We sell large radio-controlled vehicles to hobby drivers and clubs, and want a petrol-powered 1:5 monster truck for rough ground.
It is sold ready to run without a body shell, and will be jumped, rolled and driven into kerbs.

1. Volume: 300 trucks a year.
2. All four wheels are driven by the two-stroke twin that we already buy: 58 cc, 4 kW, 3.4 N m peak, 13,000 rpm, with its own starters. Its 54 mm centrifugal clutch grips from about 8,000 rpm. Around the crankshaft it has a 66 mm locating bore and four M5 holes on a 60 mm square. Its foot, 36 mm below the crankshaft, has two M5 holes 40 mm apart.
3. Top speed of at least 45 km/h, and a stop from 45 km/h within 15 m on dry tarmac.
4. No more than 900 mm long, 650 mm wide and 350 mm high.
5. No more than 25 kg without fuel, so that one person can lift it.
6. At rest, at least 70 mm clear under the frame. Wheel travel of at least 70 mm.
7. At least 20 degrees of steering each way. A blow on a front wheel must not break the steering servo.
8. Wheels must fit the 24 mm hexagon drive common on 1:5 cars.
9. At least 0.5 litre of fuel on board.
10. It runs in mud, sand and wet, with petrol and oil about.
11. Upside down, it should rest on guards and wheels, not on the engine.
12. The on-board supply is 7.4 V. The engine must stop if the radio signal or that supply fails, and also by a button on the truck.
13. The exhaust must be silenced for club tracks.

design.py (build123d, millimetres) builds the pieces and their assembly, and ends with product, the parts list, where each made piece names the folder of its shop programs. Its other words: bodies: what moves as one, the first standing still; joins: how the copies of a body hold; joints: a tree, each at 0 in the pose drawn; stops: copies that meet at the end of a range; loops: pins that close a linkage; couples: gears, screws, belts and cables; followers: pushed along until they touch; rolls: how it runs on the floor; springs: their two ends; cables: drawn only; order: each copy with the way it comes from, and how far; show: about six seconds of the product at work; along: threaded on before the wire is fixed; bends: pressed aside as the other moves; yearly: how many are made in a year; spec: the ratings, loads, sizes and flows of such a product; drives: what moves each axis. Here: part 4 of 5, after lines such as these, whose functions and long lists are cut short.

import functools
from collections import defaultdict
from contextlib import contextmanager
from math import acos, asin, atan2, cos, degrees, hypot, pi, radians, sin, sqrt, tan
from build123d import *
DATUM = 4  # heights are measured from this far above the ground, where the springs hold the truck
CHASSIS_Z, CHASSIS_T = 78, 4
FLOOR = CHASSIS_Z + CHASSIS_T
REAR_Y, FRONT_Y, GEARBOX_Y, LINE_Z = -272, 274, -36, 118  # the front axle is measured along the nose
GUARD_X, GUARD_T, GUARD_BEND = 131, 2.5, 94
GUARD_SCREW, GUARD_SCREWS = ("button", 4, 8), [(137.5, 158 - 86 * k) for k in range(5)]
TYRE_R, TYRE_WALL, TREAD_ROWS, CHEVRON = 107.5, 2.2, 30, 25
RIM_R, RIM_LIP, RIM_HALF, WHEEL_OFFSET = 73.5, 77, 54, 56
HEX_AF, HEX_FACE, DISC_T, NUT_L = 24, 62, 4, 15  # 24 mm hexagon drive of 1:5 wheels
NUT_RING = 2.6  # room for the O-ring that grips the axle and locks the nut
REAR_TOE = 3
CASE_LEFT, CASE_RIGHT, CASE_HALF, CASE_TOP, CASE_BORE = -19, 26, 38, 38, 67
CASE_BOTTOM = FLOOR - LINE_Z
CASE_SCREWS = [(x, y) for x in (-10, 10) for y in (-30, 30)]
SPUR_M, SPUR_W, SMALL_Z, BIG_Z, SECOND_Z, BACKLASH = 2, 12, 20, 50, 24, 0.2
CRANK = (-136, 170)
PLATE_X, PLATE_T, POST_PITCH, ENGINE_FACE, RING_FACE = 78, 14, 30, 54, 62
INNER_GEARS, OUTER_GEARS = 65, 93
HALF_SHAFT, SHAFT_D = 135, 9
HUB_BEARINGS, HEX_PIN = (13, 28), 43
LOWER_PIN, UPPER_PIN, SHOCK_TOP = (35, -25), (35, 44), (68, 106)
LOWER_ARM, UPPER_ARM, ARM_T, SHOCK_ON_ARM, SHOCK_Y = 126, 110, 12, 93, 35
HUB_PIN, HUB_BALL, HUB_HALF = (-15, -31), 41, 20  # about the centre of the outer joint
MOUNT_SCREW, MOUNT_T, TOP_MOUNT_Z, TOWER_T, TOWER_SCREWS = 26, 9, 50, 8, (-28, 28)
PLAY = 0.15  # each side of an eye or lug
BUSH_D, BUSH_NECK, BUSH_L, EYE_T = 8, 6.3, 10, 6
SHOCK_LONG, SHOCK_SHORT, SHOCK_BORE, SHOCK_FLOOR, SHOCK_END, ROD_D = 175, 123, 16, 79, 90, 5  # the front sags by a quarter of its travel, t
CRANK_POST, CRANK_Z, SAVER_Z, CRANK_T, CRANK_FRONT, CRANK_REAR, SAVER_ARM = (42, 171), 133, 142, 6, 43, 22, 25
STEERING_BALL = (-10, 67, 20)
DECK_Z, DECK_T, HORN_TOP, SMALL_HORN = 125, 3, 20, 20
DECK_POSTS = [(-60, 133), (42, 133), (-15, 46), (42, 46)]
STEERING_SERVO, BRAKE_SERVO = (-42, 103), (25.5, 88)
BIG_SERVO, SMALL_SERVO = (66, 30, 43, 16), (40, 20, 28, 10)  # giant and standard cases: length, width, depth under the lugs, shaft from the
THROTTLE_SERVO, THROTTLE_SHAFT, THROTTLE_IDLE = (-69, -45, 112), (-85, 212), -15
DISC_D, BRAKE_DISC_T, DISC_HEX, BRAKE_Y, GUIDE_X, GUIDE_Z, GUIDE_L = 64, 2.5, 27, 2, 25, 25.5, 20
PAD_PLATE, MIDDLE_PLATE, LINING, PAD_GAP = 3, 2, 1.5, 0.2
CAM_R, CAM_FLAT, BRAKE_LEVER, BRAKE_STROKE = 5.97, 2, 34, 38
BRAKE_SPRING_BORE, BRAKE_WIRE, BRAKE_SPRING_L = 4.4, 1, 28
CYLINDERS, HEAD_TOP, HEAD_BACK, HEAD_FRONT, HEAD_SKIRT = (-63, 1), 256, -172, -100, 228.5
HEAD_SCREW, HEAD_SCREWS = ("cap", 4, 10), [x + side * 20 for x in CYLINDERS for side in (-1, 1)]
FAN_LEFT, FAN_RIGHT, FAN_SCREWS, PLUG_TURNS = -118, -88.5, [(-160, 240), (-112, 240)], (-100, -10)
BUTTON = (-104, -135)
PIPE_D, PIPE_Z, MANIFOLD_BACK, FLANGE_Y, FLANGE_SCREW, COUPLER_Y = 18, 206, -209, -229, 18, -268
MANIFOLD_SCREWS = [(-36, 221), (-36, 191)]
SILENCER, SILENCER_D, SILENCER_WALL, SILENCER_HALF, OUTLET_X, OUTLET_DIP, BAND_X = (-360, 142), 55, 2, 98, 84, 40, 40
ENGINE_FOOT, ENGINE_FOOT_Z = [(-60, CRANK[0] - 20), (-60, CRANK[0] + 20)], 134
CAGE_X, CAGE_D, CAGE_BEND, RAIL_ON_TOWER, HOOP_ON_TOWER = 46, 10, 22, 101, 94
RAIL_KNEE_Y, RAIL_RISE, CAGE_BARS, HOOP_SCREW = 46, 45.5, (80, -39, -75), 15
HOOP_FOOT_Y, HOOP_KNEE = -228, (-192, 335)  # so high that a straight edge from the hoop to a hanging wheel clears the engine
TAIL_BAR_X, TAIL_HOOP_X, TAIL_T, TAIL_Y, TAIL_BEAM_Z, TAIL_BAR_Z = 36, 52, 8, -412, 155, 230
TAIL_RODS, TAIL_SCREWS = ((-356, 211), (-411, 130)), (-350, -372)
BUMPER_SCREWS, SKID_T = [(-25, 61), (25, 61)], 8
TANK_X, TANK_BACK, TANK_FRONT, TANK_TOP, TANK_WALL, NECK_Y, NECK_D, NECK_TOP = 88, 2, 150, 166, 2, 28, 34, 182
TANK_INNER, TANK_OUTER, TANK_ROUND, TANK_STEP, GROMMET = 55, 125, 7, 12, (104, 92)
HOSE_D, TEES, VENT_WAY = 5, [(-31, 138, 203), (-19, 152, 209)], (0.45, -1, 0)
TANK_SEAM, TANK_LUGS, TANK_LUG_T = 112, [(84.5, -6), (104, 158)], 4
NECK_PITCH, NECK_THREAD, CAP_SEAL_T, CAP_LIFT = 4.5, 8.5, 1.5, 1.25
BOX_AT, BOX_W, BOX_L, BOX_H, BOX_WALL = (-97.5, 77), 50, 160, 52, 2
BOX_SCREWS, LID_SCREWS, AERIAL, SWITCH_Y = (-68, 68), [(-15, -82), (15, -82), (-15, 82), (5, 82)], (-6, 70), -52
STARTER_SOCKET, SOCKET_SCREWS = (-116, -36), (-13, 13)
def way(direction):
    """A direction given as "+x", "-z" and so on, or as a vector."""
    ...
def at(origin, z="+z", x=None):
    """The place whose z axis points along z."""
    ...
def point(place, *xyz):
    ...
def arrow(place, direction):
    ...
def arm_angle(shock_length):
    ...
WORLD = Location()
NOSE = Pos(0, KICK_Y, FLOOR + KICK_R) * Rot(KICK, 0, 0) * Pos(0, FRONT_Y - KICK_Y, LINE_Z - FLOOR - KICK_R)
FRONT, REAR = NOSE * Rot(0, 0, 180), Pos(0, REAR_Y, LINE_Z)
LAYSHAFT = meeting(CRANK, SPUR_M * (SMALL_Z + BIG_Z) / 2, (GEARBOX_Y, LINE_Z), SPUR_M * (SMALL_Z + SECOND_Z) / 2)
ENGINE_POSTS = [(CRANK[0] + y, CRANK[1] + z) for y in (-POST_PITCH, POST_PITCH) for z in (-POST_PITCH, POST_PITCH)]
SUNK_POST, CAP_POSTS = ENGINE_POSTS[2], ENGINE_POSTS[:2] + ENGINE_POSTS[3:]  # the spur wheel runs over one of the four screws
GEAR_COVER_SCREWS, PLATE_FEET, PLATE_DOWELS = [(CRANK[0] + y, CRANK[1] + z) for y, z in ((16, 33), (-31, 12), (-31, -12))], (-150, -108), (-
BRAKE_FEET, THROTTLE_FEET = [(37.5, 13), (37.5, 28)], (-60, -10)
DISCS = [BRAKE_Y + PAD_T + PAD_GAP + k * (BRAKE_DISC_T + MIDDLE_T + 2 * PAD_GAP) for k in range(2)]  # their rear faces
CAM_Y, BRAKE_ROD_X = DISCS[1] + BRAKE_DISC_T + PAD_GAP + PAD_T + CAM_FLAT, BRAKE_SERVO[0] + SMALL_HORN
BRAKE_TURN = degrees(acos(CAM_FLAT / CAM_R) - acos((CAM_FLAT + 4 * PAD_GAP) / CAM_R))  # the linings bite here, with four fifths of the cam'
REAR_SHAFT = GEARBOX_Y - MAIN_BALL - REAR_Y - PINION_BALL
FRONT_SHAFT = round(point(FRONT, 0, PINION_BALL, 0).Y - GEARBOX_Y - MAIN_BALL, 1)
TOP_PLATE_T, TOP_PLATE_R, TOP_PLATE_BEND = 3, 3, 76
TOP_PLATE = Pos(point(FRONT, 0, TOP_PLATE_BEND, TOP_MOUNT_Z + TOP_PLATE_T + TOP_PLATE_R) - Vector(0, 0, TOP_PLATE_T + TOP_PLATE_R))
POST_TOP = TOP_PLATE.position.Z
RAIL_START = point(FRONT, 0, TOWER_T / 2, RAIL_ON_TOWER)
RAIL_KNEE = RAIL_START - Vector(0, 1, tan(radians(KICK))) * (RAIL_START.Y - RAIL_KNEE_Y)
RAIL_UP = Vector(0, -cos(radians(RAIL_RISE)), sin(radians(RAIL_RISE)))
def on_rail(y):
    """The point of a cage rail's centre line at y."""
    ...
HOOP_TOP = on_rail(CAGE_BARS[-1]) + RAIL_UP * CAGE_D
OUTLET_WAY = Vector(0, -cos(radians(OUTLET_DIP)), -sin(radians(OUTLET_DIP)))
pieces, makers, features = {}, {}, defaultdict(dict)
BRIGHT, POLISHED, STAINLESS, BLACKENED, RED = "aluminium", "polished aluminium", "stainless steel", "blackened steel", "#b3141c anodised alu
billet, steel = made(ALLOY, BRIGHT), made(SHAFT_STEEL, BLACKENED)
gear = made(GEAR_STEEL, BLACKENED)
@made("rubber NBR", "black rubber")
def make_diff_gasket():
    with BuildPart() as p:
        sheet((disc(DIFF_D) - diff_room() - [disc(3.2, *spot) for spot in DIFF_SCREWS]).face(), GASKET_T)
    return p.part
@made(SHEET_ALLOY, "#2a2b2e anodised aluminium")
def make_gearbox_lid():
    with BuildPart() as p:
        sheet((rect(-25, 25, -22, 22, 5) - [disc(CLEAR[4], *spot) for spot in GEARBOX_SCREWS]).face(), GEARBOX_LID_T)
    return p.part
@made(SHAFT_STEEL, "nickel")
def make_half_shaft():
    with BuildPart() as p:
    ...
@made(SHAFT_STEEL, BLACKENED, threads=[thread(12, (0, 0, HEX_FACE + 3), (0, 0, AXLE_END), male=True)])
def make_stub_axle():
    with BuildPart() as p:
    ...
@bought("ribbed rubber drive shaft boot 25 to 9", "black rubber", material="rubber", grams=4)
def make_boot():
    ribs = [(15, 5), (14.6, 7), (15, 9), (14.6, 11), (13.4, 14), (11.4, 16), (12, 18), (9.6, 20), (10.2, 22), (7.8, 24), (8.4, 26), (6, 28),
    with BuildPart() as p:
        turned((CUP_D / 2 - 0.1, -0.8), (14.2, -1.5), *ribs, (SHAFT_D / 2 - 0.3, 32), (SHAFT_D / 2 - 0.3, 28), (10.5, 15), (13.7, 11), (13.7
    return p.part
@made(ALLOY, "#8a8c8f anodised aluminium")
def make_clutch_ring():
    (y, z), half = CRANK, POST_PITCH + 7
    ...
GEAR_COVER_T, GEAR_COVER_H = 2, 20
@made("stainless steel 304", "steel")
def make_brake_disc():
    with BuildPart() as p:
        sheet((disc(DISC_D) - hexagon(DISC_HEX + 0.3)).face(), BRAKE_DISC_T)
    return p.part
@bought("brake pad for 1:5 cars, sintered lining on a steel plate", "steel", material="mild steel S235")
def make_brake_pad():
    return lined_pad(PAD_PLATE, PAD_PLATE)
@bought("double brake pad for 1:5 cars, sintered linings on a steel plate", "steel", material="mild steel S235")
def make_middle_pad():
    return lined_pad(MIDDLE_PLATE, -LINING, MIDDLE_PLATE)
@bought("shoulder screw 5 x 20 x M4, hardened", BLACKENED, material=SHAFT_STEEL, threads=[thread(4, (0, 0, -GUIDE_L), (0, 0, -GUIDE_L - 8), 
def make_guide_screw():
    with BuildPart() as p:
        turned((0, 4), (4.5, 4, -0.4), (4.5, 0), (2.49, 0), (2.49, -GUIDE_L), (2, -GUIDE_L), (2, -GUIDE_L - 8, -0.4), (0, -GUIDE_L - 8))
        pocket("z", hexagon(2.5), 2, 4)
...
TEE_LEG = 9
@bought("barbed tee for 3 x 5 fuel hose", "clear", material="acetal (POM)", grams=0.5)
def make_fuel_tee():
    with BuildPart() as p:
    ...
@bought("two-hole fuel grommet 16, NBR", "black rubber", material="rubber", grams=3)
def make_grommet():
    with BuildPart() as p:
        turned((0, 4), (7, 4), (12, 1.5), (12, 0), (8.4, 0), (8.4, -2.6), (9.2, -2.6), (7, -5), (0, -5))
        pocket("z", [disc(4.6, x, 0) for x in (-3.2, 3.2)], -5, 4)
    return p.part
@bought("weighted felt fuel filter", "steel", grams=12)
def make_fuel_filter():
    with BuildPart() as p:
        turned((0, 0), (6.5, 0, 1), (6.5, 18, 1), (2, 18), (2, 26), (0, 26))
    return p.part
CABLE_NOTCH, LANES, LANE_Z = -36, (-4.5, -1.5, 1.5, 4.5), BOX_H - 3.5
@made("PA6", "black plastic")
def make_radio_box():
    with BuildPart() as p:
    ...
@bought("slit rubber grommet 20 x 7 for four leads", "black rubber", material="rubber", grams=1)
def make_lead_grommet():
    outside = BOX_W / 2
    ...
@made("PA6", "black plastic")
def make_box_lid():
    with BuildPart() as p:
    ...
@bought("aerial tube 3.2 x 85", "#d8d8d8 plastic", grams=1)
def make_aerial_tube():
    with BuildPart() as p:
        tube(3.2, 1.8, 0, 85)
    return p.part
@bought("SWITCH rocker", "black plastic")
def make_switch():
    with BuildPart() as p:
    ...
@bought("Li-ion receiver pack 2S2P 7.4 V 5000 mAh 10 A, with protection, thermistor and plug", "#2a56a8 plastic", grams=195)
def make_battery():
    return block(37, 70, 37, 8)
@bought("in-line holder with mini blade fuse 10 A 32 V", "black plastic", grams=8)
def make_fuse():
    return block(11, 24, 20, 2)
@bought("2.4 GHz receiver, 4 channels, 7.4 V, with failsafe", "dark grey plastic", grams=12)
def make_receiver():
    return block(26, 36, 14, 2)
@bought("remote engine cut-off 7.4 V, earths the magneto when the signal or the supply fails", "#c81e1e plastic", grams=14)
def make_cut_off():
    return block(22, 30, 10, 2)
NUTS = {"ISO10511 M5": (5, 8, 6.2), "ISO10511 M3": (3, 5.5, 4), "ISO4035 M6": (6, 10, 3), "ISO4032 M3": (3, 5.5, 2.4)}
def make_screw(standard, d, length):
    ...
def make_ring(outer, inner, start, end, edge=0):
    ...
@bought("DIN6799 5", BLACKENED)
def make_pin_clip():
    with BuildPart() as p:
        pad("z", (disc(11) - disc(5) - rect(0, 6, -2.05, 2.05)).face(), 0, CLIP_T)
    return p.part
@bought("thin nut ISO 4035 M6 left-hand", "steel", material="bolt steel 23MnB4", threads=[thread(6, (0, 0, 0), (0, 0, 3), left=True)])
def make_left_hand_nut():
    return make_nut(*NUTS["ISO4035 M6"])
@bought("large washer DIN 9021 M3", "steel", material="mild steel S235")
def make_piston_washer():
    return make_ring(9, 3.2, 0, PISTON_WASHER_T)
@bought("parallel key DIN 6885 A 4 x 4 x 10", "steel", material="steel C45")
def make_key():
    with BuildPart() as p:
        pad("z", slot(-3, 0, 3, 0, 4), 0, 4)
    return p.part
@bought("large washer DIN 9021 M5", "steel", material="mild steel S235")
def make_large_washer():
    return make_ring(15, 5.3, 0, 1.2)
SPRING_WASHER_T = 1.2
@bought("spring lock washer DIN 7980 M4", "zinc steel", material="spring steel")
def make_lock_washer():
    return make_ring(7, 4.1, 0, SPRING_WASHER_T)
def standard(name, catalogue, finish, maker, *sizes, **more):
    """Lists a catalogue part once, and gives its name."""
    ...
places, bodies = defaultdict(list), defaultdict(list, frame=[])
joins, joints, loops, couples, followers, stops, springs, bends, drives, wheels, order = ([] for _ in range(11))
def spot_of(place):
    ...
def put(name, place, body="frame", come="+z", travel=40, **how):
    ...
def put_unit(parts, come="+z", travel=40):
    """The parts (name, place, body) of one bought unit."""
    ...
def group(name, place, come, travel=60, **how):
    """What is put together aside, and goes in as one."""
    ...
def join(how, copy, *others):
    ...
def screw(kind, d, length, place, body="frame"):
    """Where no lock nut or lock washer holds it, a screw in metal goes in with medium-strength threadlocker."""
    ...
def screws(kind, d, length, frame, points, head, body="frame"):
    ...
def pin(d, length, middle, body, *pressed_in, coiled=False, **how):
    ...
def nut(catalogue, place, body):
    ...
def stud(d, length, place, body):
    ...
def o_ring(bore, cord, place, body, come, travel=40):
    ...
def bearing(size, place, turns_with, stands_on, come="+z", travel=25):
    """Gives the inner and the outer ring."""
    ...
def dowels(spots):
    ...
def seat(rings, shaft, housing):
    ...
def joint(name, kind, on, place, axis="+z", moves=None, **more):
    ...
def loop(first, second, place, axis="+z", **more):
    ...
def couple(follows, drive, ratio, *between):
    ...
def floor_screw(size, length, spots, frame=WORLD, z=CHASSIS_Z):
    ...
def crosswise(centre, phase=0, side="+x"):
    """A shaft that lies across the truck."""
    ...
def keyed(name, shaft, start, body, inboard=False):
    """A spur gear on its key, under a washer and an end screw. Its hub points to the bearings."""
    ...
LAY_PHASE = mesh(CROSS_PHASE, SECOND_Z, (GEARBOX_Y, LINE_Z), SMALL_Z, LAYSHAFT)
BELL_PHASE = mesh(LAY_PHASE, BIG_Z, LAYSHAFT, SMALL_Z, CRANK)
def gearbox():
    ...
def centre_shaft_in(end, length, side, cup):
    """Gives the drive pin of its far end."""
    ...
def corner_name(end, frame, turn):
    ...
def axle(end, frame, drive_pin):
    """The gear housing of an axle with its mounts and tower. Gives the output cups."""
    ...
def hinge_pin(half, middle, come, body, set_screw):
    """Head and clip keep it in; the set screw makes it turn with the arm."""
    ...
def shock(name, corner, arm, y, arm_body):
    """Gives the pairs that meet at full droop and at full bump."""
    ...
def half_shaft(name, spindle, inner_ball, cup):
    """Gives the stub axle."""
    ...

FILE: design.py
def corner_of(end, frame, turn, cup):
    """The arms, hub, half shaft and shocks of one wheel. Gives its name and the places of its hub and spindle."""
    corner, front = frame * Rot(0, 0, turn), end == "front"
    name, side = corner_name(end, frame, turn), round(arrow(corner, "+x").X)
    arm_body, upper_body, hub_body, wheel = (f"{name} {link}" for link in ("arm", "upper arm", "hub", "wheel"))
    holder_body, outer_end = f"{name} knuckle" if front else hub_body, "+y" if turn else "-y"
    drop = (TYRE_R - DATUM - frame.position.Z) / arrow(frame, "+z").Z
    angle = degrees(asin((drop + HUB_PIN[1] - LOWER_PIN[1]) / LOWER_ARM))
    reach = LOWER_PIN[0] + LOWER_ARM * cos(radians(angle)) - HUB_PIN[0]
    arm, hub = corner * Pos(LOWER_PIN[0], 0, LOWER_PIN[1]) * Rot(0, -angle, 0), corner * Pos(reach, 0, drop)
    run, rise = reach - UPPER_PIN[0], drop + HUB_BALL - UPPER_PIN[1]
    upper, ball = corner * Pos(UPPER_PIN[0], 0, UPPER_PIN[1]) * Rot(0, -degrees(atan2(rise, run)), 0), hub * Pos(0, 0, HUB_BALL)
    holder = hub if front else hub * Rot(0, 0, side * REAR_TOE)
    spindle, inner_ball = holder * at((0, 0, 0), "+x", "+y"), corner * Pos(reach - sqrt(HALF_SHAFT**2 - drop**2), 0, 0)

    put("Lower arm", arm, arm_body, "+x")
    hinge_pin(CASE_HALF + MOUNT_T, arm, outer_end, arm_body, LOWER_SET_SCREW)
    with group(upper_body, upper, "+x", 30):
        put("Upper arm", upper, upper_body)
        stud(6, 28, upper * at((hypot(run, rise) - BIG_END / 2, 0, 0), "+x"), upper_body)  # tight on the floor of the ball end
        nut("ISO4035 M6", upper * at((UPPER_ARM, 0, 0), "+x"), upper_body)
        put_unit([("Ball end", upper * at((hypot(run, rise), 0, 0), "+z", "-x"), upper_body), ("Pivot ball", ball, holder_body)], "-x", 20)
    hinge_pin(LUG_OUTSIDE, upper, outer_end, upper_body, UPPER_SET_SCREW)
    with group(hub_body, corner, "+x", 60):
        housing = put("Knuckle", hub * Rot(turn, 0, 0), holder_body) if front else put("Right upright" if side > 0 else "Left upright", holder, holder_body)
        rings = [bearing("6901", spindle * Pos(0, 0, HUB_BEARINGS[0]), wheel, holder_body, "-z", 45)]
        put("Bearing spacer", spindle, wheel, travel=20)
        rings.append(bearing("6901", spindle * Pos(0, 0, HUB_BEARINGS[1]), wheel, holder_body, "+z", 45))
        if front:
            put("Hub carrier", hub, hub_body, "-x")
            for up in (1, -1):
                put("Pivot bush", hub * at((0, 0, up * KNUCKLE_HALF), (0, 0, up)), holder_body, travel=15)
            screw("button", 5, 16, hub * at((0, 0, -KNUCKLE_HALF - BUSH_L), "-z"), holder_body)
        stub = half_shaft(name, spindle, inner_ball.position, cup)
        seat(rings, stub, housing)
        put("Wheel hex", spindle, wheel, travel=50)
        pin(4, 24, spindle * at((0, 0, HEX_PIN), "+y"), wheel, stub)
    hinge_pin(HUB_HALF + PLAY + FORK_T, arm * Pos(LOWER_ARM, 0, 0), outer_end, arm_body, HUB_HALF + PLAY + 5)
    screw("button", 5, 30 if front else 20, ball * Pos(0, 0, 6), holder_body)

    for k, y in enumerate((-SHOCK_Y, SHOCK_Y), 1):
        meets = shock(f"{name} shock {k}", corner, arm, y, arm_body)
    top_bolt = (corner * Pos(SHOCK_TOP[0], 0, SHOCK_TOP[1]), SHOCK_Y + BUSH_L - BUSH_NECK / 2, 90, "frame")
    for place, face, length, body in (top_bolt, (arm * Pos(SHOCK_ON_ARM, 0, 0), SHOCK_SCREW_Y, 100, arm_body)):
        bolt = place * at((0, 0, 0), outer_end)
        screw("cap", 5, length, bolt * Pos(0, 0, face), body)
        nut("ISO10511 M5", bolt * at((0, 0, -face), "-z"), body)

    limits = [arm_angle(length) - angle for length in (SHOCK_LONG, SHOCK_SHORT)]
    joint(arm_body, "hinge", "frame", arm, "-y", range=limits, holds_by="load")  # its two springs hold it against the truck's weight
    stops.extend({"joint": arm_body, "at": limit, "between": pair} for limit, pair in zip(limits, meets))
    joint(upper_body, "hinge", "frame", upper, "-y")
    joint(hub_body, "hinge", arm_body, arm * Pos(LOWER_ARM, 0, 0), "-y")
    if front:
        joint(holder_body, "hinge", hub_body, hub * Pos(0, 0, KNUCKLE_HALF + EYE_T / 2))
    joint(wheel, "hinge", holder_body, spindle * Pos(0, 0, HUB_BEARINGS[0]), (0, 0, side))
    loop(upper_body, holder_body, ball, type="ball")
    return name, hub, spindle


def road_wheel(name, spindle):
    body, middle = f"{name} wheel", spindle * Pos(0, 0, WHEEL_OFFSET)
    with group(body, spindle, "+z", 100):
        rim = put("Wheel", middle, body)
        put("Tyre foam", middle, body, travel=110)
        tyre = put("Tyre", at(middle.position, arrow(spindle, "+z") * -arrow(spindle, "+z").X, "-z"), body, in_place="opened")
        join("glue", tyre, rim)
    o_ring(11, 2, spindle * Pos(0, 0, HEX_FACE + DISC_T + NUT_RING / 2), body, "+z", 20)
    put("Wheel nut", spindle * Pos(0, 0, HEX_FACE + DISC_T), body, travel=20)
    wheels.append([body, tyre])


def link(name, start, start_body, end, end_body, big=False, **how):
    """A rod with a locked ball end at each end. start and end are the faces that the balls are screwed to."""
    height, shank, lock = (12, BIG_END, "ISO4035 M6") if big else (8, SMALL_END, "ISO4032 M3")
    a, b = (face * Pos(0, 0, height / 2) for face in (start, end))
    along, up = (b.position - a.position).normalized(), arrow(start, "+z")
    middle, flat = at((a.position + b.position) / 2, along), along.cross(up).cross(along)
    with group(name, start, "+z", 15, **how):
        if big:
            put("Tie rod", middle, name)
        else:
            length = 5 * round(((b.position - a.position).length - 2 * SMALL_END + 12) / 5)
            stud(3, length, middle * Pos(0, 0, length / 2), name)
        for place, inward, body, kind in zip((a, b), (along, -along), (start_body, end_body), ("left hand ", "") if big else ("small ", "small ")):
            face = at(place.position + inward * (shank + NUTS[lock][2]), -inward, flat.cross(inward))
            if kind == "left hand ":
                put("Left hand nut", face, name, travel=18)
            else:
                nut(lock, face, name)
            put_unit([(f"{kind}ball end".capitalize(), at(place.position, flat, inward), name), (f"{kind}pivot ball".capitalize(), place, body)], "-x", 20)
    joint(name, "ball", start_body, at(a.position, along))
    loop(name, end_body, b, type="ball")
    return [(place * Pos(0, 0, height / 2), body) for place, body in ((a, start_body), (b, end_body))]


def small_link(*ends):
    for head, body in link(*ends):
        screw("cap", 3, 12, head, body)


def servo(name, frame, size, turn, limits, rated, peak):
    """Gives the place of its horn."""
    case, horn = ("Steering servo", "Steering horn") if size == BIG_SERVO else ("Small servo", "Small horn")
    parts = put_unit([(case, frame, "frame"), (horn, frame * Rot(0, 0, turn), name)], travel=size[2] + 5)
    screws("cap", 3, 6, frame, [(*spot, 3) for spot in servo_holes(size)], "+z")
    joint(name, "hinge", "frame", frame * Pos(0, 0, 6), range=limits)
    drives.append({"joint": name, "by": parts, "rated": rated, "peak": peak, "speed": 350})
    return frame * Rot(0, 0, turn)


def brake():
    """The cam squeezes three pads and two floating discs against the heads of the guide screws. Gives the lever."""
    axis = at((0, CAM_Y, LINE_Z), "+x", "+y")
    middle_y, front_y = DISCS[1] - PAD_GAP - LINING - MIDDLE_PLATE, CAM_Y - CAM_FLAT
    with group("brake", WORLD, "+x", 30):
        put("Brake block", WORLD)
        cam = put("Brake cam", axis, "brake cam", "-z", 35)
        lever = put("Brake lever", axis * Pos(0, 0, BRAKE_ROD_X), "brake cam", travel=12)
        pin(2.5, 14, axis * at((0, 0, BRAKE_ROD_X), "+x"), "brake cam", cam)
        front = put("Brake pad", Pos(0, front_y, LINE_Z) * Rot(180, 0, 0), "front pad", "+y", 25)
        middle = put("Middle pad", Pos(0, middle_y, LINE_Z), "middle pad", "-y", 25)
        fixed = put("Brake pad", Pos(0, BRAKE_Y, LINE_Z), come="-y", travel=25)
        for z in (-GUIDE_Z, GUIDE_Z):
            put("Guide screw", at((GUIDE_X, BRAKE_Y, LINE_Z + z), "-y"), travel=30)
    floor_screw(4, 12, BRAKE_FEET)
    joint("brake cam", "hinge", "frame", axis * Pos(0, 0, CAM_SHOULDER + 3), "-z", range=[0, BRAKE_TURN - 1.3])
    stack = [("front pad", front, front_y), ("front disc", "Brake disc-2", DISCS[1]), ("middle pad", middle, middle_y), ("rear disc", "Brake disc-1", DISCS[0])]
    for k, ((body, copy, y), pusher) in enumerate(zip(stack, (cam, front, "Brake disc-2", middle))):
        on, spot = ("frame", Pos(GUIDE_X, y, LINE_Z + GUIDE_Z)) if "pad" in body else ("main shaft", Pos(0, y, LINE_Z))
        joint(body, "slide", on, spot, "-y", range=[-k * PAD_GAP, (4 - k) * PAD_GAP])
        followers.append({"joint": body, "between": [copy, pusher], "pushed": True})
    stops.append({"joint": "rear disc", "at": PAD_GAP, "between": ["Brake disc-1", fixed]})
    return lever


def brake_rod(horn, lever):
    """The rod slides through the lever and pulls it by a spring. After the linings bite, the servo goes on and loads the spring to 37 N,
    which clamps the discs with 180 N and gives 6.4 N m, or 0.78 g at 25 kg. The front collar pushes the lever back."""
    body, ball = "brake rod", horn * Pos(SMALL_HORN, 0, HORN_TOP + 4)
    forward = lambda y: at((BRAKE_ROD_X, y, LINE_Z + BRAKE_LEVER), "+y", "-x")
    shank, front, rear = ball.position.Y - SMALL_END, CAM_Y + LEVER_EYE / 2, CAM_Y - LEVER_EYE / 2

    def collar(y):
        copy = put("Rod collar", forward(y), body, "-z")
        screw("set", 3, 3, forward(y) * at((0, 4.5, COLLAR_L / 2), "+y"), body)
        return copy

    with group(body, WORLD, "+y", path=[(0, 36, 0), (0, 0, 40)]):
        put("Brake rod", forward(shank + 8 - BRAKE_ROD), body)
        nut("ISO4032 M3", forward(shank - NUTS["ISO4032 M3"][2]), body)
        put_unit([("Small ball end", at(ball.position, "+z", "-y"), body), ("Small pivot ball", ball, "brake")], "-x", 20)
        stop = collar(front)
    screw("cap", 3, 12, ball * Pos(0, 0, 4), "brake")
    spring = put("Brake spring", forward(rear - BRAKE_SPRING_L), body, "-z", 35)
    collar(rear - BRAKE_SPRING_L - COLLAR_L)
    joint(body, "ball", "brake", at(ball.position, "-y"))
    loops.append({"between": [body, "brake cam"], "type": "slot", "at": spot_of(forward(CAM_Y)), "along": (0, 1, 0)})
    springs.append({"copy": spring, "from": [body, spot_of(forward(rear - BRAKE_SPRING_L))], "to": ["brake cam", spot_of(forward(rear))]})
    followers.insert(0, {"joint": "brake cam", "between": [lever, stop], "toward": 1})


def steering():
    """Gives the places of the saver arm and of the bellcranks."""
    x, y = CRANK_POST
    cranks = {"saver crank": Pos(-x, y, 0), "idler crank": Pos(x, y, 0)}
    saver, arm = cranks["saver crank"], cranks["saver crank"] * Pos(0, 0, SAVER_Z)
    link_place = Pos(0, y - CRANK_REAR, CRANK_Z - PLAY - EYE_T)
    for place in cranks.values():
        put("Steering post", place)
    floor_screw(5, 12, [(-x, y), (x, y)])
    put(standard("Thrust washer", "ISO7089 M8", "steel", make_ring, 16, 8.4, 0, THRUST_T), cranks["idler crank"] * Pos(0, 0, POST_SHOULDER))
    with group("bellcranks", WORLD, "+z"):
        put("Cross link", link_place, "cross link")
        for body, place in cranks.items():
            under = place * at((0, -CRANK_REAR, CRANK_Z), "-z")
            put(body.capitalize(), place, body)
            put("Pivot bush", under, body, travel=15)
            screw("button", 5, 16, under * Pos(0, 0, BUSH_L), body)
            joint(body, "hinge", "frame", place * Pos(0, 0, SAVER_Z))
        join("press", put("Saver tube", saver, "saver crank", "-z"), "Saver crank-1")
        put("Saver arm", arm, "saver crank")
        put("Saver spring", arm * Pos(0, 0, SAVER_SEAT), "saver crank")
        put("Saver collar", saver, "saver crank")
    joint("cross link", "hinge", "saver crank", link_place * Pos(-x, 0, EYE_T / 2))
    loop("cross link", "idler crank", link_place * Pos(x, 0, EYE_T / 2))
    return arm, cranks


def tie_rods(cranks, hubs):
    x, y, z = STEERING_BALL
    for (body, place), name, side in zip(cranks.items(), ("front left", "front right"), (1, -1)):
        face, knuckle = hubs[name] * Pos(x, side * y, z - 6), f"{name} knuckle"
        put("Pivot bush", face * Pos(0, 0, -BUSH_L), knuckle, travel=5)
        for (head, holder), length in zip(link(f"{name} tie rod", place * Pos(0, CRANK_FRONT, SAVER_Z), body, face, knuckle, True, path=[(0, 0, 5), (0, -14, 0), (0, 0, 20)]), (20, 30)):
            screw("button", 5, length, head, holder)


def servo_deck(saver_arm, brake_lever):
    top = DECK_Z + DECK_T
    for spot in DECK_POSTS:
        put("Deck post", Pos(*spot, FLOOR))
    floor_screw(4, 12, DECK_POSTS)
    put("Servo deck", Pos(0, 0, DECK_Z), path=[(0, -4, 0), (0, 0, 60)])
    screws("button", 4, 12, WORLD, [(*spot, top) for spot in DECK_POSTS], "+z")
    horn = servo("steering", Pos(*STEERING_SERVO, top), BIG_SERVO, 0, [-45, 45], 3.5, 6.9)
    for k, side in enumerate((-1, 1), 1):
        small_link(f"steering rod {k}", horn * Pos(side * SAVER_ARM, 0, HORN_TOP), "steering", saver_arm * Pos(side * SAVER_ARM, 0, CRANK_T), "saver crank")
    brake_rod(servo("brake", Pos(*BRAKE_SERVO, top), SMALL_SERVO, 0, [0, BRAKE_STROKE], 1.2, 2.5), brake_lever)
    put("Top plate", TOP_PLATE)
    screws("sunk", 4, 12, WORLD, [(side * CRANK_POST[0], CRANK_POST[1], POST_TOP + TOP_PLATE_T) for side in (-1, 1)], "+z")
    screws("sunk", 4, 25, FRONT, [(x, y, TOP_MOUNT_Z + TOP_PLATE_T) for x, y in CASE_SCREWS if y > 0], "+z")


def engine():
    bell, lay = crosswise(CRANK, BELL_PHASE), crosswise(LAYSHAFT, LAY_PHASE)
    throttle, face, y = crosswise(THROTTLE_SHAFT, THROTTLE_IDLE, "-x"), PLATE_X + PLATE_T, CRANK[0]
    with group("throttle servo", WORLD, "+z"):
        put("Throttle mount", WORLD)
        horn = servo("throttle", at(THROTTLE_SERVO, "-x", "-z"), SMALL_SERVO, -90 - THROTTLE_IDLE, [-70, 0], 1.2, 2.5)
    floor_screw(4, 12, [(THROTTLE_SERVO[0] + 4, foot) for foot in THROTTLE_FEET])
    put("Engine mount", WORLD)
    with group("power unit", WORLD, "+z", path=[(14, 0, 0), (0, 0, 200)]):
        plate = put("Gear plate", WORLD)
        for name, axis, body in (("Clutch bell", bell, "clutch bell"), ("Layshaft", lay, "layshaft")):
            rings = [bearing("6901", axis * Pos(0, 0, PLATE_X), body, "frame", "-z")]
            put("Plate spacer", axis, body, travel=20)
            rings.append(bearing("6901", axis * Pos(0, 0, face - 6), body, "frame"))
            seat(rings, put(name, axis, body, "-z", 45), plate)
            joint(body, "hinge", "frame", axis * Pos(0, 0, PLATE_X))
        second = keyed("Spur pinion", lay, INNER_GEARS, "layshaft", inboard=True)
        for spot in ENGINE_POSTS:
            join("press", put("Engine post", at((RING_FACE, *spot), "+x"), come="-z"), plate)
        put("Clutch ring", WORLD, come="-x")
        fixed = [("Engine", WORLD), ("Carburettors", WORLD), ("Pull starter", WORLD), ("Starter motor", WORLD), ("Primer bulb", at(PRIMER, "+x", "+y"))]
        for x in CYLINDERS:
            fixed += [("Spark plug", Pos(x, y, HEAD_UNDER)), ("Air filter", at((x, -54, CARB_Z), "+y")), ("Choke lever", Pos(x + 11, -73, CARB_Z + 15))]
        unit = put_unit([(name, place, "frame") for name, place in fixed] + [("Crankshaft", bell, "crankshaft"), ("Clutch shoes", bell, "crankshaft"), ("Throttle lever", throttle, "throttle shaft")], "-x", 40)
        for kind, spots in (("cap", CAP_POSTS), ("sunk", [SUNK_POST])):
            screws(kind, 5, 50, WORLD, [(face, *spot) for spot in spots], "+x")
        pinion, wheel = keyed("Spur pinion", bell, OUTER_GEARS, "clutch bell"), keyed("Spur wheel", lay, OUTER_GEARS, "layshaft")
        put("Gear cover", at((face, 0, 0), "+x", "+y"))
        screws("button", 4, 8, WORLD, [(face + GEAR_COVER_T, *spot) for spot in GEAR_COVER_SCREWS], "+x")
        put("Head cover", WORLD, travel=70)
        screws(*HEAD_SCREW, WORLD, [(x, y, HEAD_TOP) for x in HEAD_SCREWS], "+z")
        fan_cover = put("Fan cover", WORLD, travel=80)
        screws("sunk", 4, 12, WORLD, [(FAN_LEFT, *spot) for spot in FAN_SCREWS], "-x")
        join("snap", put("Stop button", Pos(*BUTTON, HEAD_TOP + 2)), fan_cover)
        for x, plug, turn in zip(CYLINDERS, ("Spark plug-1", "Spark plug-2"), PLUG_TURNS):
            join("press", put("Plug cap", Pos(x, y, HEAD_UNDER) * Rot(0, 0, turn)), plug)
        put("Manifold", WORLD, come="-y")
        screws("cap", 5, 25, WORLD, [(x, HEAD_BACK - 16, z) for x, z in MANIFOLD_SCREWS], "-y")
        put("Exhaust block", WORLD, come="-y")
        flange = at((0, FLANGE_Y, PIPE_Z), "-y", "+x")
        put("Exhaust flange", flange)
        screws("cap", 5, 35, flange, [(side * FLANGE_SCREW, 0, 5) for side in (-1, 1)], "+z")
    dowels(floor_dowels()[2:])
    floor_screw(5, 16, [(PLATE_X + PLATE_T / 2, foot) for foot in PLATE_FEET])
    floor_screw(5, 65, ENGINE_FOOT)
    put("Starter socket", Pos(*STARTER_SOCKET, FLOOR))
    screws("cap", 3, 8, Pos(*STARTER_SOCKET, FLOOR), [(0, y, 4) for y in SOCKET_SCREWS], "+z")
    joint("crankshaft", "hinge", "frame", bell * Pos(0, 0, 30))
    joint("throttle shaft", "hinge", "frame", throttle * Pos(0, 0, 60))
    drives.append({"joint": "crankshaft", "by": [unit[0], "Crankshaft-1"], "rated": 2.9, "peak": 3.4, "speed": 78000})
    couples.append({"follows": "clutch bell", "drive": "crankshaft", "ratio": 1, "friction": True, "between": ["Clutch bell-1", "Clutch shoes-1"]})
    couple("layshaft", "clutch bell", -SMALL_Z / BIG_Z, wheel, pinion)
    couple("cross shaft", "layshaft", -SMALL_Z / SECOND_Z, "Second wheel-1", second)
    small_link("throttle rod", horn * Pos(SMALL_HORN, 0, HORN_TOP), "throttle", throttle * Pos(SMALL_HORN, 0, 89), "throttle shaft")


def exhaust():
    centre, coupling = Pos(0, *SILENCER), at((0, COUPLER_Y, PIPE_Z), "-y", "+x")
    with group("coupler", coupling, "+z", 70):
        coupler = put("Coupler", coupling)
        for end in (-1, 1):
            join("clamp", put("Hose clip", coupling * Pos(0, 0, end * 16.5), come="+z" if end > 0 else "-z"), coupler)
    for side in (-1, 1):
        put("Silencer post", Pos(side * BAND_X, SILENCER[0], FLOOR))
    with group("silencer", WORLD, "-y", 70):
        can = put("Silencer tube", centre)
        for side in (-1, 1):
            outward = (side, 0, 0)
            join("weld", put("Baffle", centre * at((side * 70, 0, 0), outward), travel=60), can)
            join("clamp", put("Silencer band", centre * Pos(side * BAND_X, 0, 0), come=Vector(outward), travel=70), can)
            join("weld", put("Silencer cap", centre * at((side * SILENCER_HALF, 0, 0), outward)), can)
            join("weld", put("Outlet", centre * at((side * OUTLET_X, 0, 0), OUTLET_WAY)), can)
        join("weld", put("Header", WORLD), can)
    join("press", coupler, "Header-1", "Exhaust flange-1")
    floor_screw(5, 35, [(side * BAND_X, SILENCER[0]) for side in (-1, 1)])


def between(name, half, centre, length, turn="+z"):
    """A cross bar with a screw at each end."""
    put(name, at((-half, *centre), "+x", turn), come=way("-z"))
    for side in (-1, 1):
        screw("cap", 4, length, at((side * (half + length / 2), *centre), (side, 0, 0)))


def on_rod(x, start, end, y, toward):
    """The place of a tie at y, on a straight part of the cage that runs from start to end (y, z); its hoses lie toward that side."""
    along = Vector(0, end[0] - start[0], end[1] - start[1]).normalized()
    side = Vector(toward) - along * along.dot(Vector(toward))
    return at(Vector(x, *start) + along * ((y - start[0]) / along.Y), along, side)


RAIL_RUN, HOOP_RUN, HOOP_LEG = (tuple(RAIL_KNEE)[1:], tuple(RAIL_START)[1:]), (tuple(HOOP_TOP)[1:], HOOP_KNEE), (HOOP_KNEE, (HOOP_FOOT_Y, LINE_Z + HOOP_ON_TOWER))
VENT_TIES = [on_rod(CAGE_X, *HOOP_RUN, y, (1, 0, -0.6)) for y in (-108, -168)]
LEAD_TIE, RIGHT_TIE, LEFT_TIE = on_rod(-CAGE_X, *HOOP_LEG, -219, (0, 1, 0)), on_rod(CAGE_X, *RAIL_RUN, 190, (0, 0, -1)), on_rod(-CAGE_X, *RAIL_RUN[::-1], 95, (0, 0, -1))
CROSS_TIE = at(on_rail(CAGE_BARS[0]) + Vector(-5, 0, 0), "+x", "-z")


def ties():
    for name, place, rod in (*[("Black tie", place, "Cage hoop-1") for place in VENT_TIES], ("Lead tie", LEAD_TIE, "Cage hoop-1"), ("Hose tie", LEFT_TIE, "Cage rail-1"),
                             ("Hose tie", RIGHT_TIE, "Cage rail-2"), ("Cross tie", CROSS_TIE, "Cage bar-1")):
        join("tie", put(name, place, in_place="tied"), rod)
    for spot in TEES:
        put("Fuel tee", Pos(*spot), come="+x", travel=5)


def cage():
    with group("cage rails", FRONT, "+y", path=[tuple(arrow(FRONT, "+y") * 3), (0, 0, 120)]):
        for side in (-1, 1):
            put("Cage rail", Pos(side * CAGE_X, 0, 0))
        for y, name in zip(CAGE_BARS, ("Cage bar", "Cage bar", "Hoop bar")):
            between(name, CAGE_BAR / 2, tuple(on_rail(y))[1:], 2 * CAGE_D, RAIL_UP)
    screws("cap", 4, 20, FRONT, [(side * CAGE_X, -TOWER_T / 2, RAIL_ON_TOWER) for side in (-1, 1)], "-y")
    put("Cage hoop", WORLD, travel=120)
    screws("cap", 4, 20, REAR, [(side * CAGE_X, -TOWER_T / 2, HOOP_ON_TOWER) for side in (-1, 1)], "-y")
    screws("button", 4, 20, WORLD, [HOOP_TOP + RAIL_UP * CAGE_D / 2 + Vector(side * HOOP_SCREW, 0, 0) for side in (-1, 1)], RAIL_UP)


def tail_guard():
    with group("tail guard", WORLD, "-y", 160):
        put("Tail beam", Pos(0, TAIL_Y, TAIL_BEAM_Z))
        for name, x, head, z in (("Tail bar", TAIL_BAR_X, "-z", TAIL_BEAM_Z), ("Tail hoop", TAIL_HOOP_X, "+z", TAIL_BEAM_Z + TAIL_BEAM_T)):
            for side in (-1, 1):
                put(name, Pos(side * x, 0, 0), come=-way(head))
                screw("cap", 4, 16, at((side * x, TAIL_Y, z), head))
        for name, x, centre in zip(("Upper tail rod", "Lower tail rod"), (TAIL_BAR_X, TAIL_HOOP_X), TAIL_RODS):
            between(name, x - TAIL_T / 2, centre, 2 * TAIL_T)
    screws("cap", 4, 20, WORLD, [(side * TAIL_BAR_X, REAR_Y + TOWER_T / 2, TAIL_BAR_Z) for side in (-1, 1)], "+y")
    floor_screw(4, 12, [(side * TAIL_HOOP_X, y) for side in (-1, 1) for y in TAIL_SCREWS])


def tank():
    for spot in TANK_LUGS:
        put("Tank post", Pos(*spot, FLOOR))
    floor_screw(4, 12, TANK_LUGS)
    with group("tank", WORLD, "+z", 120):
        bottom, can = put("Tank bottom", WORLD), put("Tank", WORLD)
    join("weld", can, bottom)
    screws("button", 4, 12, WORLD, [(*spot, TANK_SEAM) for spot in TANK_LUGS], "+z")
    join("rests", put("Fuel filter", NECK * Pos(0, 0, FLOOR + TANK_WALL), travel=120), bottom)  # on the end of the feed hose
    join("snap", put("Grommet", Pos(*GROMMET, TANK_TOP - 0.3) * Rot(0, 0, 90)), can)
    rim = NECK * Pos(0, 0, NECK_TOP + CAP_LIFT)
    with group("tank cap", rim, "+z", path=[(0, 0, 3 * NECK_PITCH), (0, 0, 20)], lead=NECK_PITCH, at=spot_of(rim)):
        put("Tank cap", rim, "tank cap")
        put("Cap seal", rim * Pos(0, 0, -CAP_SEAL_T), "tank cap", "-z", 20)
        o_ring(6, 1.5, rim * Pos(0, 0, 2.5 + VENT_GROOVE / 2), "tank cap", "+z")
        put("Tank vent", rim * Pos(0, 0, 2.5), "tank cap")
        nut("ISO4035 M6", rim * at((0, 0, 0), "-z"), "tank cap")
    joint("tank cap", "screw", "frame", rim, pitch=NECK_PITCH, range=[0, 900], comes_out=True)


BOX = Pos(*BOX_AT, FLOOR)


def radio():
    box = put("Radio box", BOX, come="-x", travel=80)
    screws("button", 4, 6, BOX, [(0, y, BOX_WALL) for y in BOX_SCREWS], "+z")
    receiver = put("Receiver", BOX * Pos(0, 45, BOX_WALL), travel=60)
    join("glue", box, receiver, put("Battery", BOX * Pos(0, -12, BOX_WALL), travel=60), put("Fuse", BOX * Pos(-15, -62, BOX_WALL), travel=60))
    join("glue", receiver, put("Cut off", BOX * Pos(0, 45, BOX_WALL + 14), travel=60))
    put("Lead grommet", BOX, travel=15)
    rim = BOX * Pos(0, 0, BOX_H)
    lid = put("Box lid", rim, travel=10)
    for spot in LID_SCREWS:
        put(standard("Lid screw", "TAPPING 2.9x9.5", BLACKENED, make_screw, "TAPPING", 2.9, 9.5), rim * Pos(*spot, BOX_WALL), travel=12)
    join("snap", put("Switch", rim * Pos(0, SWITCH_Y, BOX_WALL), travel=20), lid)
    join("glue", put("Aerial tube", rim * Pos(*AERIAL, BOX_WALL), travel=12), lid)

def put_together():
    put("Chassis", Pos(0, 0, CHASSIS_Z))
    rear_cup, front_cup = gearbox()
    brake_lever = brake()
    cups = axle("rear", REAR, centre_shaft_in("rear", REAR_SHAFT, -1, rear_cup)), axle("front", FRONT, centre_shaft_in("front", FRONT_SHAFT, 1, front_cup))
    saver_arm, cranks = steering()
    corners = [corner_of(end, frame, turn, cup) for end, frame, pair in zip(("rear", "front"), (REAR, FRONT), cups) for turn, cup in zip((0, 180), pair)]
    tie_rods(cranks, {name: hub for name, hub, _ in corners})
    servo_deck(saver_arm, brake_lever)
    engine()
    exhaust()
    tail_guard()
    tank()
    radio()
    cage()
    ties()
    put("Bumper", NOSE, come="+y")
    screws("button", 4, 12, NOSE, [(*spot, CASE_BOTTOM + SKID_T) for spot in BUMPER_SCREWS], "+z")
    for name, side in (("Right guard", 1), ("Left guard", -1)):
        put(name, at((side * GUARD_X, 0, FLOOR), "+z", (0, side, 0)), come="-y")
        for x, y in GUARD_SCREWS:
            put("Lock washer", Pos(side * x, y, FLOOR + GUARD_T), travel=5)
            screw(*GUARD_SCREW, Pos(side * x, y, FLOOR + GUARD_T + SPRING_WASHER_T))
    for name, _, spindle in corners:
        road_wheel(name, spindle)


def cable(d, finish, *route):
    """A cable on the frame through points, each with its direction."""
    return {"d": d, "finish": finish, "through": [["frame", spot_of(Pos(*spot)), tuple(way(direction))] for spot, direction in route]}


def in_box(x, y, z):
    return tuple(point(BOX, x, y, z))


def through_grommet(lane):
    return [(in_box(BOX_W / 2 + x, CABLE_NOTCH + lane, LANE_Z), "+x") for x in (-4, 2)]


def from_receiver(lane, *route, d=2, finish="#e8601c plastic"):
    """A lead that leaves the receiver, passes over the battery and goes out through the grommet under the lid, which grips it."""
    return cable(d, finish, (in_box(lane, 27, 10), (0, -0.2, 1)), (in_box(lane, 25.5, 38), "+z"), (in_box(lane, 5, 46), "-y"), *through_grommet(lane), *route)


def in_tie(place, spot):
    return tuple(point(place, *spot, 0)), arrow(place, "+z")


def fuel_hoses(k, *inside):
    """The feed (0) or the return (1): from the tank in a loop over the steering to a tee, and from there under the air filters to each carburettor."""
    side, (u, v), (x, y, z) = 2 * k - 1, GROMMET, TEES[k]
    tank_end = ((u, v - side * 3.2, TANK_TOP - 6), "+z"), ((u, v - side * 3.2, TANK_TOP + 8), "+z"), ((79 - side * 8, 146 - side * 3, 202), (-0.6, 1, 0.25))
    loop_over = in_tie(RIGHT_TIE, TWO_HOSES[1 - k]), ((16, 213 - side * 4, 213), "-x"), ((x, y + TEE_LEG + 12, z), "-y"), ((x, y + TEE_LEG, z), "-y")

    def to_carburettor(middle):
        x = middle + side * NIPPLE_X
        return ((x, -12, 173), "-y"), ((x, NIPPLE_Y + 16, 173), "-y"), ((x, NIPPLE_Y, NIPPLE_Z), "+z")

    return [cable(HOSE_D, "clear", *inside, *tank_end, *loop_over),
            cable(HOSE_D, "clear", ((x, y - TEE_LEG, z), "-y"), in_tie(LEFT_TIE, TWO_HOSES[1 - k]), *to_carburettor(CYLINDERS[0])),
            cable(HOSE_D, "clear", ((x + TEE_LEG, y, z), "+x"), ((x + TEE_LEG + 16, y - 16, z - 1), "-y"), (point(CROSS_TIE, HOSE_OFF + 1.2, 0, side * HOSE_D / 2), "-y"), *to_carburettor(CYLINDERS[1]))]


# Supply: one rail of 7.4 V, from the pack through the 10 A fuse and the rocker switch in its plus lead to the receiver.
# Receiver channel 1 feeds the steering servo (4 A), 2 the throttle servo (2 A), 3 the brake servo (2 A), 4 the cut-off (0.1 A); each lead has three cores and a keyed plug.
# Ignition: the magneto feeds both plugs. The stop button and the cut-off each earth it by a two-core lead; the cut-off does so when signal or supply fails.
# Starter: 12 V 20 A from a fused pack that is plugged into the socket only to start; plus runs through the start button to the motor, minus straight back.
# Fuel: the weighted filter feeds both carburettors through one tee; what the primer draws through them goes back to the top of the tank through the other.
SOCKET_PLUS, SOCKET_MINUS = ((STARTER_SOCKET[0] + 6, STARTER_SOCKET[1] + y, FLOOR + 8) for y in (3.6, -3.6))
BUTTON_UNDER = HEAD_TOP - 7
cables = [
    cable(2.4, "#c81e1e plastic", (in_box(2, -47, 10), "-y"), (in_box(-9.5, -56, 10), "-x")),
    cable(2.4, "#c81e1e plastic", (in_box(-9.5, -68, 12), "+x"), (in_box(-2, -58, 24), (0, 0.5, 1)), (in_box(-2, SWITCH_Y - 1.5, BOX_H - 15), "+z")),
    cable(2.4, "#c81e1e plastic", (in_box(2, SWITCH_Y - 1.5, BOX_H - 15), "-z"), (in_box(16, -53.5, 34), "+z"), (in_box(14, -38, 42), "+y"), (in_box(-12, 19, 43), "+y"),
          (in_box(-12, 25.5, 34), "-z"), (in_box(-11, 27, 10), (0, 0.7, -1))),
    cable(2.4, "black plastic", (in_box(-8, 23, 20), (0, 0.3, -1)), (in_box(-8, 27, 8), (0, 0.5, -1))),
    cable(2, "black plastic", (in_box(9, 27, 10), (0, -0.8, 1)), (in_box(9, 30, 21), (0, 1, 0.3))),
    from_receiver(LANES[2], ((-60, 30, 126), (0.5, -1, -0.5)), ((-50, 28, 108), (0.4, 0.4, -1)), ((STEERING_SERVO[0], 53, 95), "+y")),
    from_receiver(LANES[3], ((-50, 36.3, 138), "+x"), ((6, 36.3, 135), "+x"), ((15, 36.3, 124), "-z"), ((BRAKE_SERVO[0], 46, 108), (0.3, 1, -0.6)), ((BRAKE_SERVO[0], 58, 104), "+y")),
    from_receiver(LANES[1], ((-63, 24, 126), (0.3, -1, -0.4)), ((-47, -15, 112), "-y")),
    cable(2, "black silicone", (in_box(LANES[0], 34, 26), "+z"), (in_box(LANES[0], 5, 46), "-y"), *through_grommet(LANES[0]), ((-68, 10, 146), "-y"), ((-109, -60, 170), (0, -1, 0.6)),
          ((-109, CRANK[0] + 30, 213), "-y")),
    *[cable(2, "black silicone", ((BUTTON[0] + x, BUTTON[1] - 9, BUTTON_UNDER), "-z"), ((BUTTON[0] + x, BUTTON[1] - 9, WIRE_WAY), "-z")) for x in (-2, 2)],
    cable(3, "#c81e1e silicone", (SOCKET_PLUS, "+x"), ((-106, -44, 108), (-0.2, -0.6, 1)), ((-105.5, -76, 170), "+z"), ((-105.5, -102, WIRE_WAY + 2), "-y"), ((-105.5, -112, WIRE_WAY + 2), "-y"),
          ((-105.5, BUTTON[1] + 9, BUTTON_UNDER), "+z")),
    cable(3, "black silicone", ((-102, BUTTON[1] + 9, BUTTON_UNDER), "-z"), ((-102, -112, WIRE_WAY + 2), "+y"), ((-102, -102, WIRE_WAY + 2), "+y"), ((-102, -80, 170), "-z"), ((-102, -136, 108), "-y"),
          ((-102, STARTER_MOTOR[0], 149), "+z")),
    cable(3, "black silicone", ((-108, STARTER_MOTOR[0], 149), "-z"), ((-108, -136, 104), "+y"), ((-100, -56, 92), "+y"), (SOCKET_MINUS, "-x")),
    cable(5, "black silicone", ((-68, -164.5, 286.7), (-0.17, -1, -0.25)), ((-60, -188, 268), (0.5, -0.6, -1)), in_tie(LEAD_TIE, ONE_HOSE[0]), ((-66, -218, 228), (-1, -0.4, -0.1)),
          ((-104, -238, 212), (-0.4, -0.2, -1)), ((-107, -212, 187.5), "+y"), ((-105, -183, 187.5), "+y")),
    cable(5, "black silicone", ((29.5, -141, 286.7), (1, -0.17, -0.25)), ((38, -122, 262), (0, 1, -0.6)), ((24, -92, 255), "-x"), ((-80, -91, 250), "-x"), ((-110, -86, 230), "-z"), ((-111, CRANK[0] + 30, 219), "-y")),
    *fuel_hoses(0, ((TANK_X, NECK_Y, FLOOR + 28), "+z"), ((96, 62, 138), "+y")),
    *fuel_hoses(1),
    cable(HOSE_D, "clear", (Vector(TANK_X, NECK_Y, NECK_TOP + CAP_LIFT + 2.5 + VENT_Z) + way(VENT_WAY) * VENT_L, VENT_WAY), ((80, -14, 207), (-0.5, -0.6, 0.7)), ((62, -58, 278), (-0.2, -0.6, 0.8)),
          *[in_tie(place, ONE_HOSE[0]) for place in VENT_TIES], ((53.5, -201, 289), (0, -0.28, -0.96)), ((54, -220, 215), (0, -0.2, -1))),
]

if __name__ == "__main__":
    put_together()
    assembly = Compound(children=[
        *[place * makers["Chassis"]() for place in places["Chassis"]],  # Chassis
        *[place * makers["Gearbox housing"]() for place in places["Gearbox housing"]],  # Gearbox housing
        *[place * makers["Bearing 6902 inner"]() for place in places["Bearing 6902 inner"]],  # Bearing 6902 inner
        *[place * makers["Bearing 6902 outer"]() for place in places["Bearing 6902 outer"]],  # Bearing 6902 outer
        *[place * makers["Main cup"]() for place in places["Main cup"]],  # Main cup
        *[place * makers["Main shaft"]() for place in places["Main shaft"]],  # Main shaft
        *[place * makers["Key"]() for place in places["Key"]],  # Key
        *[place * makers["Mitre gear"]() for place in places["Mitre gear"]],  # Mitre gear
        *[place * makers["Shim 12x17"]() for place in places["Shim 12x17"]],  # Shim 12x17
        *[place * makers["Gearbox cover"]() for place in places["Gearbox cover"]],  # Gearbox cover
        *[place * makers["Sunk screw M4x16"]() for place in places["Sunk screw M4x16"]],  # Sunk screw M4x16
        *[place * makers["Pin 4x16"]() for place in places["Pin 4x16"]],  # Pin 4x16
        *[place * makers["Brake disc"]() for place in places["Brake disc"]],  # Brake disc
        *[place * makers["Cross carrier"]() for place in places["Cross carrier"]],  # Cross carrier
        *[place * makers["Bearing 6001 inner"]() for place in places["Bearing 6001 inner"]],  # Bearing 6001 inner
        *[place * makers["Bearing 6001 outer"]() for place in places["Bearing 6001 outer"]],  # Bearing 6001 outer
        *[place * makers["Cross spacer"]() for place in places["Cross spacer"]],  # Cross spacer
        *[place * makers["Cross shaft"]() for place in places["Cross shaft"]],  # Cross shaft
        *[place * makers["Large washer"]() for place in places["Large washer"]],  # Large washer
        *[place * makers["Button screw M5x10"]() for place in places["Button screw M5x10"]],  # Button screw M5x10
        *[place * makers["Cap screw M5x16"]() for place in places["Cap screw M5x16"]],  # Cap screw M5x16
        *[place * makers["Second wheel"]() for place in places["Second wheel"]],  # Second wheel
        *[place * makers["Gearbox lid"]() for place in places["Gearbox lid"]],  # Gearbox lid
        *[place * makers["Cap screw M4x8"]() for place in places["Cap screw M4x8"]],  # Cap screw M4x8
        *[place * makers["Pin 4x10"]() for place in places["Pin 4x10"]],  # Pin 4x10
        *[place * makers["Sunk screw M5x12"]() for place in places["Sunk screw M5x12"]],  # Sunk screw M5x12
        *[place * makers["Brake block"]() for place in places["Brake block"]],  # Brake block
        *[place * makers["Brake cam"]() for place in places["Brake cam"]],  # Brake cam
        *[place * makers["Brake lever"]() for place in places["Brake lever"]],  # Brake lever
        *[place * makers["Pin 2.5x14"]() for place in places["Pin 2.5x14"]],  # Pin 2.5x14
        *[place * makers["Brake pad"]() for place in places["Brake pad"]],  # Brake pad
        *[place * makers["Middle pad"]() for place in places["Middle pad"]],  # Middle pad
        *[place * makers["Guide screw"]() for place in places["Guide screw"]],  # Guide screw
        *[place * makers["Sunk screw M4x12"]() for place in places["Sunk screw M4x12"]],  # Sunk screw M4x12
        *[place * makers["Rear centre shaft"]() for place in places["Rear centre shaft"]],  # Rear centre shaft
        *[place * makers["Pin 5x24"]() for place in places["Pin 5x24"]],  # Pin 5x24
        *[place * makers["Gear housing"]() for place in places["Gear housing"]],  # Gear housing
        *[place * makers["Diff cup"]() for place in places["Diff cup"]],  # Diff cup
        *[place * makers["Shim 15x18"]() for place in places["Shim 15x18"]],  # Shim 15x18
        *[place * makers["Output cup"]() for place in places["Output cup"]],  # Output cup
        *[place * makers["O-ring 8x1.5"]() for place in places["O-ring 8x1.5"]],  # O-ring 8x1.5
        *[place * makers["Pin 2.5x12"]() for place in places["Pin 2.5x12"]],  # Pin 2.5x12
        *[place * makers["Side gear"]() for place in places["Side gear"]],  # Side gear
        *[place * makers["Cross pin"]() for place in places["Cross pin"]],  # Cross pin
        *[place * makers["Planet gear"]() for place in places["Planet gear"]],  # Planet gear
        *[place * makers["Shim"]() for place in places["Shim"]],  # Shim
        *[place * makers["Diff gasket"]() for place in places["Diff gasket"]],  # Diff gasket
        *[place * makers["Crown wheel"]() for place in places["Crown wheel"]],  # Crown wheel
        *[place * makers["Sunk screw M3x12"]() for place in places["Sunk screw M3x12"]],  # Sunk screw M3x12
        *[place * makers["Housing cover"]() for place in places["Housing cover"]],  # Housing cover
        *[place * makers["Pinion carrier"]() for place in places["Pinion carrier"]],  # Pinion carrier
        *[place * makers["Bearing 6000 inner"]() for place in places["Bearing 6000 inner"]],  # Bearing 6000 inner
        *[place * makers["Bearing 6000 outer"]() for place in places["Bearing 6000 outer"]],  # Bearing 6000 outer
        *[place * makers["Bearing 6900 inner"]() for place in places["Bearing 6900 inner"]],  # Bearing 6900 inner
        *[place * makers["Bearing 6900 outer"]() for place in places["Bearing 6900 outer"]],  # Bearing 6900 outer
        *[place * makers["Shim 10x14"]() for place in places["Shim 10x14"]],  # Shim 10x14
        *[place * makers["Bevel pinion"]() for place in places["Bevel pinion"]],  # Bevel pinion
        *[place * makers["Pinion cup"]() for place in places["Pinion cup"]],  # Pinion cup
        *[place * makers["Spring pin 4x16"]() for place in places["Spring pin 4x16"]],  # Spring pin 4x16
        *[place * makers["Cap screw M4x12"]() for place in places["Cap screw M4x12"]],  # Cap screw M4x12
        *[place * makers["Pin mount"]() for place in places["Pin mount"]],  # Pin mount
        *[place * makers["Top mount"]() for place in places["Top mount"]],  # Top mount
        *[place * makers["Rear tower"]() for place in places["Rear tower"]],  # Rear tower
        *[place * makers["Sunk screw M4x20"]() for place in places["Sunk screw M4x20"]],  # Sunk screw M4x20
        *[place * makers["Front centre shaft"]() for place in places["Front centre shaft"]],  # Front centre shaft
        *[place * makers["Front tower"]() for place in places["Front tower"]],  # Front tower
        *[place * makers["Steering post"]() for place in places["Steering post"]],  # Steering post
        *[place * makers["Thrust washer"]() for place in places["Thrust washer"]],  # Thrust washer
        *[place * makers["Cross link"]() for place in places["Cross link"]],  # Cross link
        *[place * makers["Saver crank"]() for place in places["Saver crank"]],  # Saver crank
        *[place * makers["Pivot bush"]() for place in places["Pivot bush"]],  # Pivot bush
        *[place * makers["Button screw M5x16"]() for place in places["Button screw M5x16"]],  # Button screw M5x16
        *[place * makers["Idler crank"]() for place in places["Idler crank"]],  # Idler crank
        *[place * makers["Saver tube"]() for place in places["Saver tube"]],  # Saver tube
        *[place * makers["Saver arm"]() for place in places["Saver arm"]],  # Saver arm
        *[place * makers["Saver spring"]() for place in places["Saver spring"]],  # Saver spring
        *[place * makers["Saver collar"]() for place in places["Saver collar"]],  # Saver collar
        *[place * makers["Lower arm"]() for place in places["Lower arm"]],  # Lower arm
        *[place * makers["Hinge pin 6x94"]() for place in places["Hinge pin 6x94"]],  # Hinge pin 6x94
        *[place * makers["Pin clip"]() for place in places["Pin clip"]],  # Pin clip
        *[place * makers["Set screw M3x3"]() for place in places["Set screw M3x3"]],  # Set screw M3x3
        *[place * makers["Upper arm"]() for place in places["Upper arm"]],  # Upper arm
        *[place * makers["Stud M6x28"]() for place in places["Stud M6x28"]],  # Stud M6x28
        *[place * makers["Nut M6"]() for place in places["Nut M6"]],  # Nut M6
        *[place * makers["Ball end"]() for place in places["Ball end"]],  # Ball end
        *[place * makers["Pivot ball"]() for place in places["Pivot ball"]],  # Pivot ball
        *[place * makers["Hinge pin 6x96"]() for place in places["Hinge pin 6x96"]],  # Hinge pin 6x96
        *[place * makers["Right upright"]() for place in places["Right upright"]],  # Right upright
        *[place * makers["Bearing 6901 inner"]() for place in places["Bearing 6901 inner"]],  # Bearing 6901 inner
        *[place * makers["Bearing 6901 outer"]() for place in places["Bearing 6901 outer"]],  # Bearing 6901 outer
        *[place * makers["Bearing spacer"]() for place in places["Bearing spacer"]],  # Bearing spacer
        *[place * makers["Half shaft"]() for place in places["Half shaft"]],  # Half shaft
        *[place * makers["Joint barrel"]() for place in places["Joint barrel"]],  # Joint barrel
        *[place * makers["Stub axle"]() for place in places["Stub axle"]],  # Stub axle
        *[place * makers["Pin 4x24"]() for place in places["Pin 4x24"]],  # Pin 4x24
        *[place * makers["Boot"]() for place in places["Boot"]],  # Boot
        *[place * makers["Wheel hex"]() for place in places["Wheel hex"]],  # Wheel hex
        *[place * makers["Hinge pin 6x60"]() for place in places["Hinge pin 6x60"]],  # Hinge pin 6x60
        *[place * makers["Button screw M5x20"]() for place in places["Button screw M5x20"]],  # Button screw M5x20
        *[place * makers["Shock body"]() for place in places["Shock body"]],  # Shock body
        *[place * makers["Shock rod"]() for place in places["Shock rod"]],  # Shock rod
        *[place * makers["Rebound stop"]() for place in places["Rebound stop"]],  # Rebound stop
        *[place * makers["Piston washer"]() for place in places["Piston washer"]],  # Piston washer
        *[place * makers["Shock piston"]() for place in places["Shock piston"]],  # Shock piston
        *[place * makers["Lock nut M3"]() for place in places["Lock nut M3"]],  # Lock nut M3
        *[place * makers["O-ring 5x2"]() for place in places["O-ring 5x2"]],  # O-ring 5x2
        *[place * makers["Seal cap"]() for place in places["Seal cap"]],  # Seal cap
        *[place * makers["Spring collar"]() for place in places["Spring collar"]],  # Spring collar
        *[place * makers["O-ring 17x1.5"]() for place in places["O-ring 17x1.5"]],  # O-ring 17x1.5
        *[place * makers["Shock cap"]() for place in places["Shock cap"]],  # Shock cap
        *[place * makers["Buffer"]() for place in places["Buffer"]],  # Buffer
        *[place * makers["Rear spring"]() for place in places["Rear spring"]],  # Rear spring
        *[place * makers["Spring seat"]() for place in places["Spring seat"]],  # Spring seat
        *[place * makers["Shock end"]() for place in places["Shock end"]],  # Shock end
        *[place * makers["Shock sleeve"]() for place in places["Shock sleeve"]],  # Shock sleeve
        *[place * makers["Shock standoff"]() for place in places["Shock standoff"]],  # Shock standoff
        *[place * makers["Cap screw M5x90"]() for place in places["Cap screw M5x90"]],  # Cap screw M5x90
        *[place * makers["Lock nut M5"]() for place in places["Lock nut M5"]],  # Lock nut M5
        *[place * makers["Cap screw M5x100"]() for place in places["Cap screw M5x100"]],  # Cap screw M5x100
        *[place * makers["Left upright"]() for place in places["Left upright"]],  # Left upright
        *[place * makers["Knuckle"]() for place in places["Knuckle"]],  # Knuckle
        *[place * makers["Hub carrier"]() for place in places["Hub carrier"]],  # Hub carrier
        *[place * makers["Button screw M5x30"]() for place in places["Button screw M5x30"]],  # Button screw M5x30
        *[place * makers["Front spring"]() for place in places["Front spring"]],  # Front spring
        *[place * makers["Tie rod"]() for place in places["Tie rod"]],  # Tie rod
        *[place * makers["Left hand nut"]() for place in places["Left hand nut"]],  # Left hand nut
        *[place * makers["Left hand ball end"]() for place in places["Left hand ball end"]],  # Left hand ball end
        *[place * makers["Left hand pivot ball"]() for place in places["Left hand pivot ball"]],  # Left hand pivot ball
        *[place * makers["Deck post"]() for place in places["Deck post"]],  # Deck post
        *[place * makers["Servo deck"]() for place in places["Servo deck"]],  # Servo deck
        *[place * makers["Button screw M4x12"]() for place in places["Button screw M4x12"]],  # Button screw M4x12
        *[place * makers["Steering servo"]() for place in places["Steering servo"]],  # Steering servo
        *[place * makers["Steering horn"]() for place in places["Steering horn"]],  # Steering horn
        *[place * makers["Cap screw M3x6"]() for place in places["Cap screw M3x6"]],  # Cap screw M3x6
        *[place * makers["Stud M3x50"]() for place in places["Stud M3x50"]],  # Stud M3x50
        *[place * makers["Nut M3"]() for place in places["Nut M3"]],  # Nut M3
        *[place * makers["Small ball end"]() for place in places["Small ball end"]],  # Small ball end
        *[place * makers["Small pivot ball"]() for place in places["Small pivot ball"]],  # Small pivot ball
        *[place * makers["Cap screw M3x12"]() for place in places["Cap screw M3x12"]],  # Cap screw M3x12
        *[place * makers["Small servo"]() for place in places["Small servo"]],  # Small servo
        *[place * makers["Small horn"]() for place in places["Small horn"]],  # Small horn
        *[place * makers["Brake rod"]() for place in places["Brake rod"]],  # Brake rod
        *[place * makers["Rod collar"]() for place in places["Rod collar"]],  # Rod collar
        *[place * makers["Brake spring"]() for place in places["Brake spring"]],  # Brake spring
        *[place * makers["Top plate"]() for place in places["Top plate"]],  # Top plate
        *[place * makers["Sunk screw M4x25"]() for place in places["Sunk screw M4x25"]],  # Sunk screw M4x25
        *[place * makers["Throttle mount"]() for place in places["Throttle mount"]],  # Throttle mount
